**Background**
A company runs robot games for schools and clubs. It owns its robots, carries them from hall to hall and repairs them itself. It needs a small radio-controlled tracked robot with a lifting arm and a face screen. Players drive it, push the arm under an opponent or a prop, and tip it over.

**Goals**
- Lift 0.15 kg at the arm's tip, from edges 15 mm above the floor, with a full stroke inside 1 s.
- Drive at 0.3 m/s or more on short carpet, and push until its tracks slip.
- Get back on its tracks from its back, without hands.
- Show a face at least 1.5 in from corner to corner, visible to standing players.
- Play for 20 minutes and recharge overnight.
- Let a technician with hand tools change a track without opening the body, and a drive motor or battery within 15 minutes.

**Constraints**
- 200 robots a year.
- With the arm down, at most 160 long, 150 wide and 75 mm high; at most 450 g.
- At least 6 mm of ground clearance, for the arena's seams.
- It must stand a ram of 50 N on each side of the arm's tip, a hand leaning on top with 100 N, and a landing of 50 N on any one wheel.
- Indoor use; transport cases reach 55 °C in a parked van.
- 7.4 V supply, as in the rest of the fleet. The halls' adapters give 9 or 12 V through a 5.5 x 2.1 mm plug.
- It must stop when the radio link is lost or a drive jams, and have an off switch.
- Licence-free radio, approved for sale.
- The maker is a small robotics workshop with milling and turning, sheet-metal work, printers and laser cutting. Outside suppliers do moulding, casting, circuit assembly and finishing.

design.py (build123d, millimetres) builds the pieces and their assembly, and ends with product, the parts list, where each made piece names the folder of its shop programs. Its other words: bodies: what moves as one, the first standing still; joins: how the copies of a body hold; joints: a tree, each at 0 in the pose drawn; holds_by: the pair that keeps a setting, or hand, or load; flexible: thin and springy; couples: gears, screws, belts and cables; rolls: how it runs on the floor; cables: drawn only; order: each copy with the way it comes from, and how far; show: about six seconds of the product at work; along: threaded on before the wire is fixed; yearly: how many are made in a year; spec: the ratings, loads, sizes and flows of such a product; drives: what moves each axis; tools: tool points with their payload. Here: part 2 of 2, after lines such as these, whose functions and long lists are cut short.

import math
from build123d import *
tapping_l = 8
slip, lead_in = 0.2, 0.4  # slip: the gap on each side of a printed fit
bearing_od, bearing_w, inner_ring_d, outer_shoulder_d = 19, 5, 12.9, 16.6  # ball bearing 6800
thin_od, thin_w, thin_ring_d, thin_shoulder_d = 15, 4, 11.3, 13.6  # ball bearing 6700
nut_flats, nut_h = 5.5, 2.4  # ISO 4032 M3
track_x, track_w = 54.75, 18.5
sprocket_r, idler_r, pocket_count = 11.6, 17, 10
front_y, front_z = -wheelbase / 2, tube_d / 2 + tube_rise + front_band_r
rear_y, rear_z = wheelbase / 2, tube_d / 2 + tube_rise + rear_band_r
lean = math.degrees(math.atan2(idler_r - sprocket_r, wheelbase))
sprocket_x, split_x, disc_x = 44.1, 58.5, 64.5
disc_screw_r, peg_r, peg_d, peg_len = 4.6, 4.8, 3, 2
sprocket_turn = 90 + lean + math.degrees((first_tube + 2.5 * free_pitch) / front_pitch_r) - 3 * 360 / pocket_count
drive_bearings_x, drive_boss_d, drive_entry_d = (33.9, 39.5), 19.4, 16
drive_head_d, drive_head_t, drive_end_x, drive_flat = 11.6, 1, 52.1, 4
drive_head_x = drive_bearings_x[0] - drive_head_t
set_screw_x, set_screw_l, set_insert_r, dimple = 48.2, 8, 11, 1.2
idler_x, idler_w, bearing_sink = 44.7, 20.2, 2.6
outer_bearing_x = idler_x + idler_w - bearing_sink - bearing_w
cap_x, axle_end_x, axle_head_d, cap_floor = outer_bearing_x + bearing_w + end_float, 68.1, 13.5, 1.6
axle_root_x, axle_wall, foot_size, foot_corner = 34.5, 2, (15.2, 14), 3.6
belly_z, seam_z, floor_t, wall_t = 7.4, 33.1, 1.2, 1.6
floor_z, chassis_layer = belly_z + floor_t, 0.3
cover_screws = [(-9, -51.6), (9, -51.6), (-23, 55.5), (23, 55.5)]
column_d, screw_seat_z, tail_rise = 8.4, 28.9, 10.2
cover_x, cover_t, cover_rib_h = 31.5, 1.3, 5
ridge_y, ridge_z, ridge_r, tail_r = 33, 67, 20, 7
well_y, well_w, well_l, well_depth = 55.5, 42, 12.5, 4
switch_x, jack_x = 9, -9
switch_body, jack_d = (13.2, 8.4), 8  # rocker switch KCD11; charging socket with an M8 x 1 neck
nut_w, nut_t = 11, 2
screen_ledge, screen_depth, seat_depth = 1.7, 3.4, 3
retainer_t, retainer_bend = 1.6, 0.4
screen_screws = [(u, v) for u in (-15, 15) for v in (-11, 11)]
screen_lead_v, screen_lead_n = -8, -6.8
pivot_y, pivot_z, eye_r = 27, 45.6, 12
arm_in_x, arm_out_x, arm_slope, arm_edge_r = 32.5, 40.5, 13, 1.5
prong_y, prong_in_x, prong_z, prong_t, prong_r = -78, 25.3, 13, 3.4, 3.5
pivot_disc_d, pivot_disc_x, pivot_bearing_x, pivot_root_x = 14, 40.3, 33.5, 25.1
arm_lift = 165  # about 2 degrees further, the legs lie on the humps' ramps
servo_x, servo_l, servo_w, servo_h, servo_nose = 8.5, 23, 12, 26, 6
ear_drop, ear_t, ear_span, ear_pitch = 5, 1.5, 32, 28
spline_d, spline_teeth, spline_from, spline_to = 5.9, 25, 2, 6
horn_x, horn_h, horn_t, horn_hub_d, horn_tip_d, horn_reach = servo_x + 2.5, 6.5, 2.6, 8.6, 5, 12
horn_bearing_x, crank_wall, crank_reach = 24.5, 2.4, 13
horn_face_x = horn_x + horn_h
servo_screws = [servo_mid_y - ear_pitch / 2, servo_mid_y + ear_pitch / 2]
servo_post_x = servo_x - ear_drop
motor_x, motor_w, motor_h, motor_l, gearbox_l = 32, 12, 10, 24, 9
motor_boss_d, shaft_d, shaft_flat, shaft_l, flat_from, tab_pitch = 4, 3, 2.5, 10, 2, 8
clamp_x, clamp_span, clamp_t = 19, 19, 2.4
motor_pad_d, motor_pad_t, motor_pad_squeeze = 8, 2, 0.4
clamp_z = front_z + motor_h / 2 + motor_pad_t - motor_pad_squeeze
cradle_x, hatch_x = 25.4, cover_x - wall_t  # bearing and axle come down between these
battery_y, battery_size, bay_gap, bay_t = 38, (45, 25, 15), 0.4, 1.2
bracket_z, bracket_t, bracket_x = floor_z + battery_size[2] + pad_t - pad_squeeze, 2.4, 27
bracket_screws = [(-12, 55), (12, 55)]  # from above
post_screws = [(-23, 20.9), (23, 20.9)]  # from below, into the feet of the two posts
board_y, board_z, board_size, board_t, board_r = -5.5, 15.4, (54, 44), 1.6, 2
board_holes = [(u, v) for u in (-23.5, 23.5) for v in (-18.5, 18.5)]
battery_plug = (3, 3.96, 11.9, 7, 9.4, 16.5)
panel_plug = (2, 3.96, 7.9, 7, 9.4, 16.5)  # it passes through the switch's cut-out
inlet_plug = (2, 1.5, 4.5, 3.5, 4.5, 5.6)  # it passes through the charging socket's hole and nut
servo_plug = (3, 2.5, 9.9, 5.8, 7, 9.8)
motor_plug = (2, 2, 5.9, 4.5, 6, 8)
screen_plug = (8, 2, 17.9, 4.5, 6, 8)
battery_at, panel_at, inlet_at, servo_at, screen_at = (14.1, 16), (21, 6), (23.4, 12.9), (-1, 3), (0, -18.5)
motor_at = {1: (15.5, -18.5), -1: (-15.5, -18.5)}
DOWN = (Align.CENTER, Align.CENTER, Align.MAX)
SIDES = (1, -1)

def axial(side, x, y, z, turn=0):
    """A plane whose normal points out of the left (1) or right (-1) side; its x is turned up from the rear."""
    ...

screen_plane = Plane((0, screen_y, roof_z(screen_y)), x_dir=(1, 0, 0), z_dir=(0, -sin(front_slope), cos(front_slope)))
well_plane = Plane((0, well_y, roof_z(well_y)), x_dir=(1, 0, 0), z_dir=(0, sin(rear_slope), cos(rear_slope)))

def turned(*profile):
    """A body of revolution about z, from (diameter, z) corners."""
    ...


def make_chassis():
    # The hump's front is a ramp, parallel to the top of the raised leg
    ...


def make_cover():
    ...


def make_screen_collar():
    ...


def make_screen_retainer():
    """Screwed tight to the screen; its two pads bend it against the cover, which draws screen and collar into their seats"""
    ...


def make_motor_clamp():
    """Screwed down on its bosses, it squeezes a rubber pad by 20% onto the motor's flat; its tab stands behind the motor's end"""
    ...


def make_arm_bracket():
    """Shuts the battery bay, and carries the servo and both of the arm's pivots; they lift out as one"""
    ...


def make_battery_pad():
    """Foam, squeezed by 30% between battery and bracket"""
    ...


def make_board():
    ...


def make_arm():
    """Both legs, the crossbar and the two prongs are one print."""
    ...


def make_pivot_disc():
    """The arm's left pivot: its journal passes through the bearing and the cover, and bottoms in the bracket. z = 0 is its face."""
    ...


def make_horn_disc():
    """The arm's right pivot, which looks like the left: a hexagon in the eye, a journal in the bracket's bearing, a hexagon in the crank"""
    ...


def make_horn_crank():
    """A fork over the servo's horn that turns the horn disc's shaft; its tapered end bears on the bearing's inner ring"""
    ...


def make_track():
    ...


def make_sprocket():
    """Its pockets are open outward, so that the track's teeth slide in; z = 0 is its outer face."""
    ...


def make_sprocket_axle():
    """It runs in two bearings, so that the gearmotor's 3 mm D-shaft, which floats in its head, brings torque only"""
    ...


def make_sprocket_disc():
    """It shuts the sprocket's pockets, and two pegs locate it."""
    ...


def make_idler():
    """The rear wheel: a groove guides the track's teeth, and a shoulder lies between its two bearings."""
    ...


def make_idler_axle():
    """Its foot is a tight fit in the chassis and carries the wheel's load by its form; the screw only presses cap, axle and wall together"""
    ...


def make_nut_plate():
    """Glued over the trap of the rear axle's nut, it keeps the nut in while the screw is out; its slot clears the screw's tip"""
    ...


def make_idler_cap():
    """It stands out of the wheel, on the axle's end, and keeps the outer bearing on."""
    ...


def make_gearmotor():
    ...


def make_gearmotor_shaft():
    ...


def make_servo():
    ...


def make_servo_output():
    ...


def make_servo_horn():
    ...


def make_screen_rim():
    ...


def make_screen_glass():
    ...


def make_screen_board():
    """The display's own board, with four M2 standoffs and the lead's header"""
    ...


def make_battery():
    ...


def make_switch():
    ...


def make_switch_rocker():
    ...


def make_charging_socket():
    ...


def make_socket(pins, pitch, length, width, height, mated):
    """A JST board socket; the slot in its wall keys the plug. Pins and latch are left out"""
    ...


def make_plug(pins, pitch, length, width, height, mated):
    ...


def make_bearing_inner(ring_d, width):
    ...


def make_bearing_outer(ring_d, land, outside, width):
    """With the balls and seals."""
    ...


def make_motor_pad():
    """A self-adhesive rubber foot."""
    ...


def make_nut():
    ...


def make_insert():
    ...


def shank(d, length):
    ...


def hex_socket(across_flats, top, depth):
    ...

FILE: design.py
def make_button_screw(length):
    with BuildPart() as screw:
        with BuildSketch(Plane.XZ):
            with BuildLine():
                Polyline((2.85, 0.25), (2.85, 0), *[(d / 2, z) for d, z in shank(3, length)], (0, 1.65), (1.2, 1.65))
                RadiusArc((1.2, 1.65), (2.85, 0.25), 3)
            make_face()
        revolve(axis=Axis.Z)
        add(hex_socket(2, 1.65, 1.1), mode=Mode.SUBTRACT)
    return screw.part


def make_cap_screw(length):
    with BuildPart() as screw:
        add(turned((0, 3), (5, 3), (5.5, 2.7), (5.5, 0), *shank(3, length)))
        add(hex_socket(2.5, 3, 1.5), mode=Mode.SUBTRACT)
    return screw.part


def make_set_screw(length):
    with BuildPart() as screw:
        add(turned((0, 0), *shank(3, length)))
        add(hex_socket(1.5, 0, 1.6), mode=Mode.SUBTRACT)
    return screw.part


def pan_screw(head_d, head_h, stem):
    with BuildPart() as screw:
        add(turned((0, head_h), (0.65 * head_d, head_h), (head_d, head_h / 2), (head_d, 0), *stem))
        with Locations((0, 0, head_h)):
            Box(2, 0.5, 1, align=DOWN, mode=Mode.SUBTRACT)
            Box(0.5, 2, 1, align=DOWN, mode=Mode.SUBTRACT)
    return screw.part


def make_tapping_screw():
    return pan_screw(4.2, 1.8, [(2.2, 0), (2.2, 1.8 - tapping_l), (0.4, -tapping_l), (0, -tapping_l)])


def make_screen_screw():
    return pan_screw(4, 1.6, shank(2, 4))


def make_socket_nut():
    with BuildPart() as nut:
        with BuildSketch():
            RegularPolygon(nut_w / 2, 6, major_radius=False)
            Circle(jack_d / 2, mode=Mode.SUBTRACT)
        extrude(amount=nut_t)
    return nut.part


# ---------------------------------------------------------------- places


def out(side, x, y, z, turn=0):
    return axial(side, x, y, z, turn).location


def on_sprocket(side, x):
    """The right track is the left one turned over, and its sprocket turns with it."""
    return out(side, x, front_y, front_z, sprocket_turn if side > 0 else 2 * lean - sprocket_turn)


def on_board(at):
    return Location((at[0], board_y + at[1], board_z + board_t))


flip = Rot(180, 0, 0)
on_screen, in_well = screen_plane.location, well_plane.offset(-well_depth).location
on_servo = out(-1, servo_x, pivot_y, pivot_z, 180)
on_switch = in_well * Pos(switch_x, 0, 0)
rocker_tilt = 12
drive_bearings = [(s, x) for s in SIDES for x in drive_bearings_x]
on_clamp = {s: Location((s * clamp_x, front_y, clamp_z), (0, 0, 90 - 90 * s)) for s in SIDES}

if __name__ == "__main__":
    insert, tapping_screw = make_insert(), make_tapping_screw()
    bearing_inner, bearing_outer = make_bearing_inner(inner_ring_d, bearing_w), make_bearing_outer(inner_ring_d, outer_shoulder_d, bearing_od, bearing_w)
    thin_inner, thin_outer = make_bearing_inner(thin_ring_d, thin_w), make_bearing_outer(thin_ring_d, thin_shoulder_d, thin_od, thin_w)
    track, sprocket, sprocket_disc, sprocket_axle = make_track(), make_sprocket(), make_sprocket_disc(), make_sprocket_axle()
    idler, idler_axle, idler_cap, axle_nut, nut_plate = make_idler(), make_idler_axle(), make_idler_cap(), make_nut(), make_nut_plate()
    gearmotor, gearmotor_shaft, motor_clamp, motor_pad = make_gearmotor(), make_gearmotor_shaft(), make_motor_clamp(), make_motor_pad()
    disc_screw, bracket_screw, cover_screw = make_button_screw(10), make_button_screw(6), make_cap_screw(8)
    axle_screw, set_screw, screen_screw = make_button_screw(35), make_set_screw(set_screw_l), make_screen_screw()
    motor_socket, motor_lead_plug = make_socket(*motor_plug), make_plug(*motor_plug)
    assembly = Compound(children=[
        Location() * make_chassis(),  # Chassis-1
        Location() * make_cover(),  # Cover-1
        *[Location((x, y, seam_z)) * flip * insert for x, y in cover_screws],  # Cover insert
        *[Location((x, y, screw_seat_z)) * flip * cover_screw for x, y in cover_screws],  # Cover screw
        on_screen * make_screen_collar(),  # Screen collar-1
        on_screen * make_screen_rim(),  # Screen rim-1
        on_screen * make_screen_glass(),  # Screen glass-1
        on_screen * make_screen_board(),  # Screen board-1
        on_screen * Pos(0, 0, -screen_depth - retainer_t) * make_screen_retainer(),  # Screen retainer-1
        *[on_screen * Pos(u, v, -screen_depth - retainer_t) * flip * screen_screw for u, v in screen_screws],  # Screen screw
        on_switch * make_switch(),  # Switch-1
        on_switch * Rot(0, rocker_tilt, 0) * make_switch_rocker(),  # Switch rocker-1
        in_well * Pos(jack_x, 0, 0) * make_charging_socket(),  # Charging socket-1
        in_well * Pos(jack_x, 0, -cover_t) * flip * make_socket_nut(),  # Socket nut-1
        Location((0, battery_y, floor_z)) * make_battery(),  # Battery-1
        Location((0, battery_y, floor_z + battery_size[2])) * make_battery_pad(),  # Battery pad-1
        Location((0, board_y, board_z)) * make_board(),  # Board-1
        *[on_board(at) * tapping_screw for at in board_holes],  # Board screw
        on_board(battery_at) * make_socket(*battery_plug),  # Battery socket-1
        on_board(battery_at) * make_plug(*battery_plug),  # Battery plug-1
        on_board(panel_at) * make_socket(*panel_plug),  # Panel socket-1
        on_board(panel_at) * make_plug(*panel_plug),  # Panel plug-1
        on_board(inlet_at) * make_socket(*inlet_plug),  # Inlet socket-1
        on_board(inlet_at) * make_plug(*inlet_plug),  # Inlet plug-1
        on_board(servo_at) * make_socket(*servo_plug),  # Servo socket-1
        on_board(servo_at) * make_plug(*servo_plug),  # Servo plug-1
        on_board(screen_at) * make_socket(*screen_plug),  # Screen socket-1
        on_board(screen_at) * make_plug(*screen_plug),  # Screen plug-1
        *[on_board(motor_at[s]) * motor_socket for s in SIDES],  # Motor socket
        *[on_board(motor_at[s]) * motor_lead_plug for s in SIDES],  # Motor plug
        Location((0, 0, bracket_z)) * make_arm_bracket(),  # Arm bracket-1
        *[Location((x, y, bracket_z)) * insert for x, y in bracket_screws],  # Bracket insert
        *[Location((x, y, bracket_z + bracket_t)) * bracket_screw for x, y in bracket_screws],  # Bracket screw
        *[Location((x, y, bracket_z)) * flip * insert for x, y in post_screws],  # Bracket insert
        *[Location((x, y, bracket_z - bracket_t)) * flip * bracket_screw for x, y in post_screws],  # Bracket screw
        on_servo * make_servo(),  # Servo-1
        out(-1, servo_x, pivot_y, pivot_z) * make_servo_output(),  # Servo output-1
        *[out(1, ear_t - servo_post_x, y, pivot_z) * tapping_screw for y in servo_screws],  # Servo screw
        out(-1, horn_x, pivot_y, pivot_z) * make_servo_horn(),  # Servo horn-1
        out(-1, horn_face_x - horn_t, pivot_y, pivot_z) * make_horn_crank(),  # Horn crank-1
        out(-1, horn_bearing_x, pivot_y, pivot_z) * thin_outer,  # Horn bearing outer ring-1
        out(-1, horn_bearing_x, pivot_y, pivot_z) * thin_inner,  # Horn bearing inner ring-1
        Location() * make_arm(),  # Arm-1
        out(-1, pivot_disc_x, pivot_y, pivot_z) * flip * make_horn_disc(),  # Horn disc-1
        out(-1, pivot_disc_x, pivot_y, pivot_z) * make_button_screw(30),  # Horn screw-1
        out(1, pivot_bearing_x, pivot_y, pivot_z) * bearing_outer,  # Arm bearing outer ring-1
        out(1, pivot_bearing_x, pivot_y, pivot_z) * bearing_inner,  # Arm bearing inner ring-1
        out(1, pivot_disc_x, pivot_y, pivot_z) * flip * make_pivot_disc(),  # Pivot disc-1
        out(1, pivot_root_x, pivot_y, pivot_z) * insert,  # Pivot insert-1
        out(1, pivot_disc_x, pivot_y, pivot_z) * make_button_screw(20),  # Pivot screw-1
        *[out(s, motor_x, front_y, front_z) * gearmotor for s in SIDES],  # Gearmotor
        *[on_sprocket(s, motor_x) * gearmotor_shaft for s in SIDES],  # Gearmotor shaft
        *[on_clamp[s] * motor_clamp for s in SIDES],  # Motor clamp
        *[on_clamp[s] * motor_pad for s in SIDES],  # Motor pad
        *[on_clamp[s] * Pos(0, k * clamp_span / 2, clamp_t) * tapping_screw for s in SIDES for k in SIDES],  # Clamp screw
        *[out(s, x, front_y, front_z) * thin_outer for s, x in drive_bearings],  # Sprocket bearing outer ring
        *[out(s, x, front_y, front_z) * thin_inner for s, x in drive_bearings],  # Sprocket bearing inner ring
        *[on_sprocket(s, drive_head_x) * sprocket_axle for s in SIDES],  # Sprocket axle
        *[on_sprocket(s, split_x) * sprocket for s in SIDES],  # Sprocket
        *[on_sprocket(s, set_screw_x) * Pos(0, set_insert_r, 0) * Rot(-90, 0, 0) * insert for s in SIDES],  # Set screw insert
        *[on_sprocket(s, set_screw_x) * Pos(0, drive_flat - dimple + set_screw_l, 0) * Rot(-90, 0, 0) * set_screw for s in SIDES],  # Set screw
        *[on_sprocket(s, split_x) * Pos(k * disc_screw_r, 0, 0) * insert for s in SIDES for k in SIDES],  # Disc insert
        *[on_sprocket(s, split_x) * sprocket_disc for s in SIDES],  # Sprocket disc
        *[on_sprocket(s, disc_x) * Pos(k * disc_screw_r, 0, 0) * disc_screw for s in SIDES for k in SIDES],  # Disc screw
        *[out(s, idler_x, rear_y, rear_z) * idler for s in SIDES],  # Idler
        *[out(s, outer_bearing_x, rear_y, rear_z) * bearing_outer for s in SIDES],  # Idler bearing outer ring
        *[out(s, outer_bearing_x, rear_y, rear_z) * bearing_inner for s in SIDES],  # Idler bearing inner ring
        *[out(s, idler_x, rear_y, rear_z) * thin_outer for s in SIDES],  # Back bearing outer ring
        *[out(s, idler_x, rear_y, rear_z) * thin_inner for s in SIDES],  # Back bearing inner ring
        *[out(s, axle_root_x, rear_y, rear_z) * idler_axle for s in SIDES],  # Idler axle
        *[out(s, cap_x, rear_y, rear_z) * idler_cap for s in SIDES],  # Idler cap
        *[out(s, axle_root_x - axle_wall - nut_h, rear_y, rear_z) * axle_nut for s in SIDES],  # Axle nut
        *[out(s, cover_x - wall_t, rear_y, rear_z) * nut_plate for s in SIDES],  # Nut plate
        *[out(s, cap_x + cap_floor, rear_y, rear_z) * axle_screw for s in SIDES],  # Axle screw
        *[Location((s * track_x, front_y, front_z), (lean, 90 - 90 * s, 0)) * track for s in SIDES],  # Track
    ])


# ---------------------------------------------------------------- product


def copies(name, *numbers):
    return [f"{name}-{n}" for n in numbers]


def printed(folder):
    return {"folder": folder, "material": "PETG", "finish": blue}


def put(names, direction, travel):
    return {"put": names, "from": list(direction), "travel": travel}


def way(place, local):
    """A direction of a piece, in the robot's frame."""
    return list(Plane(place).from_local_coords(local) - place.position)


def spot(place, point, direction):
    """A point on a wire's way, and its direction there."""
    return ["frame", list(Plane(place).from_local_coords(point)), way(place, Vector(direction).normalized())]


def via(point, direction):
    return spot(Location(), point, direction)


def wire(d, colour, start, middle, plug, at, pin):
    """A wire from its terminal down into one pin of a plug on the board."""
    x = (pin - (plug[0] - 1) / 2) * plug[1]
    return {"d": d, "finish": f"{colour} plastic", "through": [start, *middle, spot(on_board(at), (x, 0, plug[5]), (0, 0, -1))]}


def motor_wires(s):
    return [wire(1, colour, via((s * (motor_x - motor_l - 1.6), front_y + k * tab_pitch / 2, front_z), (-s, 0, 0)),
                 [via((s * (2.4 - 0.8 * k), front_y + k * tab_pitch / 2, front_z + 4), (0, 0, 1)), via((s * (2.4 - 0.8 * k), front_y + 8, front_z + 8), (0, 1, 0)),
                  via((s * (11 - k), front_y + 12 + k, front_z + 10), (s, 0, 0.4))],
                 motor_plug, motor_at[s], (1 - k * s) // 2) for k, colour in zip(SIDES, ("red", "black"))]


def battery_wires():
    """Plus, minus and the thermistor."""
    xs = [battery_at[0] + (pin - 1) * battery_plug[1] for pin in range(3)]
    return [wire(d, colour, via((x - 9, battery_y - battery_size[1] / 2, 20.5), (0, -1, 0)),
                 [via((x - 9, 20, 20.5), (0, -1, 0)), via((x - 9, 15.4, 25), (0, 0, 1)), via((x - 9, 15.4, 33.5), (0, 0, 1)), via((x - 4.5, 13, 38.3), (9, -5, 0))],
                 battery_plug, battery_at, pin) for pin, (x, d, colour) in enumerate(zip(xs, (1.5, 1.5, 1.2), ("red", "black", "white")))]


def cover_lead(x, turn_y):
    """From behind the servo over the left post, and forward into a fold that lets the cover be laid beside the robot."""
    return [via((x, 42, 47), (0, 0, 1)), via((x, 34, 54.6), (0, -1, 0)), via((x, 24, 54.6), (0, -1, 0)), via((x, 8, 49.4), (0, -1, -0.3)),
            via((x, turn_y, 42.6), (0, -1, 0)), via((x, turn_y - 4.6, 38), (0, 0, -1)), via((x, turn_y, 33.4), (0, 1, 0))]


def panel_wires():
    return [wire(1.5, "red", spot(in_well, (switch_x + k * 2.5, 0, -12.5), (0, 0, -1)),
                 [via((switch_x + k * 2.5 + 6, 40 + k, 31), (1, 0, 0)), *cover_lead(21 + k, -18), via((panel_at[0] + k * 2, -4, 38.2), (0, 1, 0))],
                 panel_plug, panel_at, (1 + k) // 2) for k in SIDES]


def inlet_wires():
    return [wire(0.9, colour, spot(in_well, (jack_x + k * 1.5, 0, -13), (0, 0, -1)),
                 [via((jack_x + 7 + k * 1.5, 41 + k * 0.6, 30.6), (1, 0, 0)), via((15, 42.6 + k * 0.6, 28.6), (1, 0, 0)), *cover_lead(26.4 + k * 0.6, -18),
                  via((26.4 + k * 0.6, 2, 33.4), (0, 1, 0))], inlet_plug, inlet_at, (1 + k) // 2) for k, colour in zip(SIDES, ("orange", "black"))]


def servo_wires():
    return [wire(1.1, colour, spot(on_servo, (servo_l - servo_nose, 0, 4.4 - servo_h - 1.2 * pin), (1, 0, 0)),
                 [via((8, 5.2 - 1.2 * pin, pivot_z - 1.2 * pin), (-1, 0, 0)), via((servo_at[0] + (pin - 1) * 1.8, board_y + servo_at[1], 34), (0, 0, -1))],
                 servo_plug, servo_at, pin) for pin, colour in enumerate(("orange", "red", "brown"))]


def screen_wires():
    """They fold to and fro, so that the cover can be laid beside the robot with the plug in."""
    colours = ("red", "black", "blue", "yellow", "orange", "green", "white", "grey")
    xs = [(pin - 3.5) * screen_plug[1] for pin in range(8)]
    front = [(-33, 40.4, -1, 0), (-41, 39.4, -1, -0.2), (-44, 36.2, 0, -1), (-41, 33.4, 1, 0)]
    rear = [(-10, 41, 1, 0), (5, 41, 1, 0), (9, 37, 0, -1), (5, 33, -1, 0), (-6, 33, -1, 0)]  # to the right of the servo's lead
    return [wire(0.9, colour, spot(on_screen, (x, screen_lead_v, screen_lead_n), (0, -1, 0)),
                 [*[via((x, y, z), (0, dy, dz)) for y, z, dy, dz in front], *[via((x / 2 - 17, y, z), (0, dy, dz)) for y, z, dy, dz in rear]],
                 screen_plug, screen_at, pin) for pin, (x, colour) in enumerate(zip(xs, colours))]


def bearing(use, n):
    return [f"{use} bearing outer ring-{n}", f"{use} bearing inner ring-{n}"]


def lowered(names, s, slide):
    """Lowered into the tub, and then slid outward."""
    return {"put": names, "path": [[-s * slide, 0, 0], [0, 0, 40]]}


def axle_steps(n, s):
    hatch = hatch_x - slip
    return [lowered(bearing("Sprocket", 2 * n - 1), s, drive_bearings_x[0] + thin_w - hatch),
            put(bearing("Sprocket", 2 * n), (s, 0, 0), 12),
            lowered([f"Sprocket axle-{n}"], s, drive_end_x - hatch),
            lowered([f"Axle nut-{n}"], s, 8),
            lowered([f"Nut plate-{n}"], s, 8)]


def track_steps(n, s):
    outward, pair = (s, 0, 0), (2 * n - 1, 2 * n)
    radial = way(on_sprocket(s, 0), (0, 1, 0))
    return [
        {"group": f"sprocket {n}", "steps": [
            {"put": [f"Sprocket-{n}"]}, put(copies("Disc insert", *pair), outward, 10), put([f"Set screw insert-{n}"], radial, 15)]},
        put([f"@sprocket {n}"], outward, 25),
        put([f"Set screw-{n}"], radial, 20),
        # The loose loop is hung on its idler; drawn out to its length, it then slides into the sprocket's pockets as the idler goes on its axle
        {"group": f"wheel {n}", "steps": [
            {"put": [f"Idler-{n}"]}, put(bearing("Idler", n), outward, 12), put(bearing("Back", n), (-s, 0, 0), 12), {"put": [f"Track-{n}"], "in_place": "wound"}]},
        put([f"Idler axle-{n}"], outward, 15),
        put([f"@wheel {n}"], outward, 30),
        put([f"Idler cap-{n}"], outward, 15),
        put([f"Axle screw-{n}"], outward, 45),
        put([f"Sprocket disc-{n}"], outward, 20),
        put(copies("Disc screw", *pair), outward, 20)]


def plug_in(*uses):
    return put([f"{use} plug-{n}" for use, n in plug_copies if use in uses], above, 30)


blue = "#82aadc plastic"
above, below = (0, 0, 1), (0, 0, -1)
screen_up, screen_down = screen_plane.z_dir, -screen_plane.z_dir
gearmotor_name = "gear motor N20, 6 V 1.6 A, 100:1, 310 rpm"
servo_name = "micro servo 23 x 12 x 28, steel gears, 6 V 2 A, 0.6 N m, 180 degrees"
screen_name = "display module 1.8 in, 3.3 V 0.2 W, SPI, metal rim 45 x 38.5"
switch_name = "rocker switch KCD11, 6 A"
thin_name = "ball bearing 6700-ZZ, 10 x 15 x 4"
battery_name = "lithium-polymer battery pack 2S 7.4 V 450 mAh: two 702540 cells, board for protection and balancing, 5 A, 10k thermistor on a third wire"
plugs = {"Battery": "VH 3-pin, 10 A", "Panel": "VH 2-pin, 10 A", "Inlet": "ZH 2-pin, 1 A", "Servo": "XH 3-pin, 3 A", "Screen": "PH 8-pin, 2 A", "Motor": "PH 2-pin, 2 A"}
plug_copies = [("Battery", 1), ("Panel", 1), ("Inlet", 1), ("Servo", 1), ("Screen", 1), ("Motor", 1), ("Motor", 2)]
hands = (("left", 1, 1), ("right", 2, -1))
four = (1, 2, 3, 4)

product = {
    "name": "Tracked robot with face screen",
    "yearly": 200,
    "pieces": {
        "Chassis": printed("chassis"),
        "Cover": printed("cover"),
        "Screen collar": printed("screen_collar"),
        "Screen retainer": {**printed("screen_retainer"), "flexible": True},
        "Arm bracket": printed("arm_bracket"),
        "Motor clamp": printed("motor_clamp"),
        "Arm": printed("arm"),
        "Pivot disc": printed("pivot_disc"),
        "Horn disc": printed("horn_disc"),
        "Horn crank": printed("horn_crank"),
        "Sprocket": printed("sprocket"),
        "Sprocket axle": printed("sprocket_axle"),
        "Sprocket disc": printed("sprocket_disc"),
        "Idler": printed("idler"),
        "Idler axle": printed("idler_axle"),
        "Idler cap": printed("idler_cap"),
        "Nut plate": printed("nut_plate"),
        "Track": {"folder": "track", "material": "TPU", "finish": "#e6e3d6 plastic"},  # Shore 85A
        "Battery pad": {"folder": "battery_pad", "material": "foam", "finish": "black foam"},
        "Board": {"folder": "board", "material": "FR4", "finish": "green plastic"},
        "Gearmotor": {"bought": gearmotor_name, "material": "steel", "finish": "zinc steel", "grams": 9},
        "Gearmotor shaft": {"bought": gearmotor_name, "material": "steel", "finish": "steel", "grams": 0.8},
        "Servo": {"bought": servo_name, "material": "PA6-GF30", "finish": "black plastic", "grams": 20},
        "Servo output": {"bought": servo_name, "material": "steel", "finish": "steel", "grams": 1.5,
                         "threads": [{"male": False, "d": 3, "pitch": 0.5, "from": [0, 0, spline_to], "to": [0, 0, spline_to - 6]}]},
        "Servo horn": {"bought": "servo horn 25T, aluminium, 12 mm", "material": "aluminium 6061-T6", "finish": "aluminium", "grams": 1.2},
        "Screen rim": {"bought": screen_name, "material": "zinc", "finish": "#b9b7b0 paint", "grams": 5},
        "Screen glass": {"bought": screen_name, "material": "glass", "finish": "#0c0d0d plastic", "grams": 4},
        "Screen board": {"bought": screen_name, "material": "FR4", "finish": "#1c3f8c plastic", "grams": 5,
                         "threads": [{"male": False, "d": 2, "pitch": 0.4, "from": [u, v, -screen_depth], "to": [u, v, 3 - screen_depth]} for u, v in screen_screws]},
        "Battery": {"bought": battery_name, "material": "plastic", "finish": "#2b5fb8 plastic", "grams": 30},
        "Switch": {"bought": switch_name, "material": "PA6", "finish": "black plastic", "grams": 1.5},
        "Switch rocker": {"bought": switch_name, "material": "PA6", "finish": "black plastic", "grams": 0.4},
        "Charging socket": {"bought": "JACK 5.5x2.1"},
        "Socket nut": {"bought": "panel nut M8 x 1, 11 across flats, 2 thick", "material": "brass", "finish": "zinc steel", "grams": 0.9,
                       "threads": [{"male": False, "d": jack_d, "pitch": 1, "from": [0, 0, 0], "to": [0, 0, nut_t]}]},
        **{f"{use} socket": {"bought": f"board socket JST {kind}", "material": "PA6", "finish": "#eeeae0 plastic"} for use, kind in plugs.items()},
        **{f"{use} plug": {"bought": f"plug JST {kind}", "material": "PA6", "finish": "white plastic"} for use, kind in plugs.items()},
        **{f"{use} bearing {ring} ring": {"bought": "BEARING 6800", "finish": "blackened steel", "grams": grams}
           for use in ("Arm", "Idler") for ring, grams in (("inner", 1.3), ("outer", 3.7))},
        **{f"{use} bearing {ring} ring": {"bought": thin_name, "material": "steel", "finish": "steel", "grams": grams}
           for use in ("Sprocket", "Back", "Horn") for ring, grams in (("inner", 0.6), ("outer", 1.3))},
        **{f"{use} insert": {"bought": "INSERT M3x4"} for use in ("Cover", "Bracket", "Pivot", "Disc", "Set screw")},
        "Motor pad": {"bought": f"FOOT {motor_pad_d}x{motor_pad_t}"},
        "Axle nut": {"bought": "ISO4032 M3"},
        **{f"{use} screw": {"bought": "TAPPING 2.2x8"} for use in ("Board", "Servo", "Clamp")},
        "Cover screw": {"bought": "ISO4762 M3x8", "finish": "stainless steel"},
        "Screen screw": {"bought": "ISO7045 M2x4"},
        "Bracket screw": {"bought": "ISO7380 M3x6", "finish": "stainless steel"},
        # The patch locks these, so 0.15 N m is enough: 250 N, and 15 MPa under a head
        "Horn screw": {"bought": "ISO7380 M3x30, nylon patch", "finish": "stainless steel"},
        "Pivot screw": {"bought": "ISO7380 M3x20, nylon patch", "finish": "stainless steel"},
        "Disc screw": {"bought": "ISO7380 M3x10, nylon patch", "finish": "stainless steel"},
        "Axle screw": {"bought": "ISO7380 M3x35, nylon patch", "finish": "stainless steel"},
        "Set screw": {"bought": "ISO4026 M3x8, nylon patch"},
    },
    "bodies": {
        "frame": ["Chassis-1"],
        "arm": ["Arm-1", "Servo output-1", "Servo horn-1", "Horn crank-1", "Horn disc-1", "Horn screw-1", "Arm bearing outer ring-1", "Horn bearing inner ring-1"],
        **{f"{hand} sprocket": [f"{name}-{n}" for name in ("Sprocket", "Sprocket disc", "Sprocket axle", "Gearmotor shaft", "Set screw", "Set screw insert")]
           + [f"{name}-{k}" for name in ("Disc insert", "Disc screw", "Sprocket bearing inner ring") for k in (2 * n - 1, 2 * n)] for hand, n, s in hands},
        **{f"{hand} idler": [f"{name}-{n}" for name in ("Idler", "Idler bearing outer ring", "Back bearing outer ring")] for hand, n, s in hands},
        "rocker": ["Switch rocker-1"],
    },
    "joins": [
        # The inserts are knurled and melted in
        *[[f"Cover insert-{n}", "Cover-1", "press"] for n in four],
        *[[f"Bracket insert-{n}", "Chassis-1" if n < 3 else "Arm bracket-1", "press"] for n in four],
        *[[f"Set screw insert-{n}", f"Sprocket-{n}", "press"] for n in (1, 2)],
        *[[f"Disc insert-{n}", f"Sprocket-{(n + 1) // 2}", "press"] for n in four],
        ["Pivot insert-1", "Arm bracket-1", "press"],
        # The bearings' rings are pressed on crush ribs; each bearing is also captive, between a shoulder and a screwed piece
        *[[f"{use} bearing outer ring-{n}", f"Idler-{n}", "press"] for use in ("Idler", "Back") for n in (1, 2)],
        *[[f"{use} bearing inner ring-{n}", f"Idler axle-{n}", "press"] for use in ("Idler", "Back") for n in (1, 2)],
        *[[f"Sprocket bearing outer ring-{n}", "Chassis-1", "press"] for n in four],
        *[[f"Sprocket bearing inner ring-{n}", f"Sprocket axle-{(n + 1) // 2}", "press"] for n in four],
        ["Arm bearing outer ring-1", "Arm-1", "press"],
        ["Arm bearing inner ring-1", "Pivot disc-1", "press"],
        ["Horn bearing outer ring-1", "Arm bracket-1", "press"],
        ["Horn bearing inner ring-1", "Horn disc-1", "press"],
        # Feet and hexagons are tight in their sockets, and screwed as well
        *[[f"Idler axle-{n}", "Chassis-1", "press"] for n in (1, 2)],
        ["Horn disc-1", "Arm-1", "press"],
        ["Horn disc-1", "Horn crank-1", "press"],
        *[[f"Motor pad-{n}", f"Motor clamp-{n}", "glue"] for n in (1, 2)],  # self-adhesive
        ["Switch-1", "Cover-1", "snap"],
        *[[f"Nut plate-{n}", "Chassis-1", "glue"] for n in (1, 2)],  # superglue, kept off the nut
        ["Battery pad-1", "Battery-1", "glue"],  # self-adhesive
        *[[f"{use} socket-{n}", "Board-1", "solder"] for use, n in plug_copies],
        *[[f"{use} plug-{n}", f"{use} socket-{n}", "press"] for use, n in plug_copies],  # they hold by a latch or detent
    ],
    "joints": [
        {"name": "lift", "type": "hinge", "on": "frame", "moves": "arm", "at": [0, pivot_y, pivot_z], "axis": [-1, 0, 0], "range": [0, arm_lift]},
        *[{"name": f"{hand} sprocket", "type": "hinge", "on": "frame", "moves": f"{hand} sprocket", "at": [s * track_x, front_y, front_z], "axis": [1, 0, 0]} for hand, n, s in hands],
        *[{"name": f"{hand} idler", "type": "hinge", "on": "frame", "moves": f"{hand} idler", "at": [s * track_x, rear_y, rear_z], "axis": [1, 0, 0]} for hand, n, s in hands],
        {"name": "power", "type": "hinge", "on": "frame", "moves": "rocker", "at": list(on_switch.position), "axis": way(on_switch, (0, -1, 0)),
         "range": [0, 2 * rocker_tilt], "holds_by": ["Switch-1", "Switch rocker-1"]},
    ],
    "couples": [{"follows": f"{hand} idler", "drive": f"{hand} sprocket", "between": [f"Idler-{n}", f"Sprocket-{n}"], "belt": f"Track-{n}"} for hand, n, s in hands],
    "rolls": {"along": [0, -1, 0], "wheels": [[f"{hand} sprocket", f"Sprocket-{n}"] for hand, n, s in hands]},
    # Speeds are unloaded. The gearmotors' peak is that at the drivers' limit of 1 A; the arm rights the robot at 138 to 149 degrees, as the tubes stand.
    "drives": [
        {"joint": "lift", "by": ["Servo-1", "Servo output-1"], "rated": 0.2, "peak": 0.6, "speed": 400},
        *[{"joint": f"{hand} sprocket", "by": [f"Gearmotor-{n}", f"Gearmotor shaft-{n}"], "rated": 0.03, "peak": 0.1, "speed": 1860} for hand, n, s in hands],
    ],
    "tools": [{"on": "Arm-1", "at": [0, prong_y + prong_r, prong_z], "payload_kg": 0.15}],
    # Battery rail, 7.4 V, 4 A peak: battery > J1 > 5 A fuse > J2 > rocker switch > J2 > board. The switch cuts every drive.
    # Charging, from a 9 or 12 V adapter: charging socket > J7 > blocking diode > LTC4079 (8.4 V, 0.25 A, 3 h timer; it stands 60 V) > 5 A fuse > battery.
    # The charger reads the pack's thermistor through J1; the diode keeps the socket dead and turns away a reversed plug.
    # Gearmotors: a DRV8231 each on the battery rail, held to 1 A by its shunt and to 6 V by its duty; two wires each, from J3 and J4.
    # Servo rail, 6 V 3 A: TPS54302, off until the ESP32-C3 enables it; three wires from J5, with the pulse, and a shunt in the return.
    # Logic rail, 3.3 V 2 A: AP63203; the ESP32-C3 with its radio, and the screen by eight wires from J6.
    # Sensors: the servo's own potentiometer, an accelerometer, and an ADS1015 on the three shunts and the battery rail. No wire crosses a joint.
    # The duty, the arm's limits and the stops after 2 s of stall and on loss of radio are the firmware's, which is left out
    "cables": [*battery_wires(), *panel_wires(), *inlet_wires(), *motor_wires(1), *motor_wires(-1), *servo_wires(), *screen_wires()],

    "order": [
        {"put": ["Chassis-1"]},
        put(copies("Bracket insert", 1, 2), above, 20),
        *[step for hand, n, s in hands for step in axle_steps(n, s)],
        *[lowered([f"Gearmotor-{n}", f"Gearmotor shaft-{n}"], s, motor_x + shaft_l - hatch_x + slip) for hand, n, s in hands],
        *[{"group": f"clamp {n}", "steps": [{"put": [f"Motor clamp-{n}"]}, put([f"Motor pad-{n}"], below, 10)]} for n in (1, 2)],
        *[put([f"@clamp {n}"], above, 25) for n in (1, 2)],
        put(copies("Clamp screw", *four), above, 25),
        {"group": "board", "steps": [{"put": ["Board-1"]}, put([f"{use} socket-{n}" for use, n in plug_copies], above, 10)]},
        put(["@board"], above, 35),
        put(copies("Board screw", *four), above, 35),
        *[step for hand, n, s in hands for step in track_steps(n, s)],
        put(["Battery-1"], above, 35),
        put(["Battery pad-1"], above, 20),
        plug_in("Battery", "Motor"),
        {"group": "arm unit", "steps": [
            {"put": ["Arm bracket-1"]},
            put(["Pivot insert-1"], (1, 0, 0), 15),
            put(copies("Bracket insert", 3, 4), below, 10),
            {"put": bearing("Horn", 1), "path": [[6, 0, 0], [0, 0, 30]]},
            {"group": "servo", "steps": [{"put": ["Servo-1", "Servo output-1"]}, put(["Servo horn-1"], (-1, 0, 0), 15), put(["Horn crank-1"], (-1, 0, 0), 15)]},
            put(["@servo"], above, 25),
            put(copies("Servo screw", 1, 2), (1, 0, 0), 45),
            {"group": "arm", "steps": [{"put": ["Arm-1"]}, put(bearing("Arm", 1), (1, 0, 0), 12)]},
            put(["@arm"], above, 40),
            put(["Pivot disc-1"], (1, 0, 0), 20),
            put(["Pivot screw-1"], (1, 0, 0), 25),
            put(["Horn disc-1"], (-1, 0, 0), 30),
            put(["Horn screw-1"], (-1, 0, 0), 40)]},
        put(["@arm unit"], above, 45),
        put(copies("Bracket screw", 1, 2), above, 35),
        put(copies("Bracket screw", 3, 4), below, 35),
        plug_in("Servo"),
        # Switch and charging socket come with their leads and plugs on, and the cover lies beside the robot while these are plugged in
        {"group": "cover", "steps": [
            {"put": ["Cover-1"]},
            put(copies("Cover insert", *four), below, 10),
            put(["Screen collar-1"], screen_up, 10),
            put(["Screen rim-1", "Screen glass-1", "Screen board-1"], screen_up, 20),
            {"put": ["Screen retainer-1"], "path": [list(screen_down * 8), [0, 0, -30]]},
            put(copies("Screen screw", *four), screen_down, 30),
            put(["Switch-1", "Switch rocker-1"], well_plane.z_dir, 22),
            put(["Charging socket-1"], well_plane.z_dir, 22),
            put(["Socket nut-1"], -well_plane.z_dir, 25)]},
        plug_in("Screen", "Inlet", "Panel"),
        put(["@cover"], above, 35),
        put(copies("Cover screw", *four), below, 40),
    ],
    "show": [
        {"move": {"roll": 120}, "seconds": 1.5},
        {"move": {"lift": arm_lift}, "seconds": 1.2},
        {"move": {"lift": 0}, "seconds": 1.2},
        {"move": {"roll": 0}, "seconds": 1.5},
    ],
    "spec": {"grams": 285, "volts": 7.4, "loads": [
        {"joint": "lift", "newton_metres": 0.6},
        *[{"on": "Arm-1", "newtons": 50, "way": [0, 1, 0], "at": [s * (prong_in_x + arm_out_x) / 2, prong_y, prong_z - prong_t / 2]} for s in SIDES],  # ramming
        {"on": "Cover-1", "newtons": 100, "way": [0, 0, -1], "at": [0, pivot_y, ridge_z - 2.6]},  # a hand leans on it
        {"on": "Sprocket-1", "newtons": 50, "way": [0, 0, 1], "at": [track_x, front_y, front_z - sprocket_r]},  # it lands on one wheel
        {"on": "Idler-1", "newtons": 50, "way": [0, 0, 1], "at": [track_x, rear_y, rear_z - idler_r]}]},
}
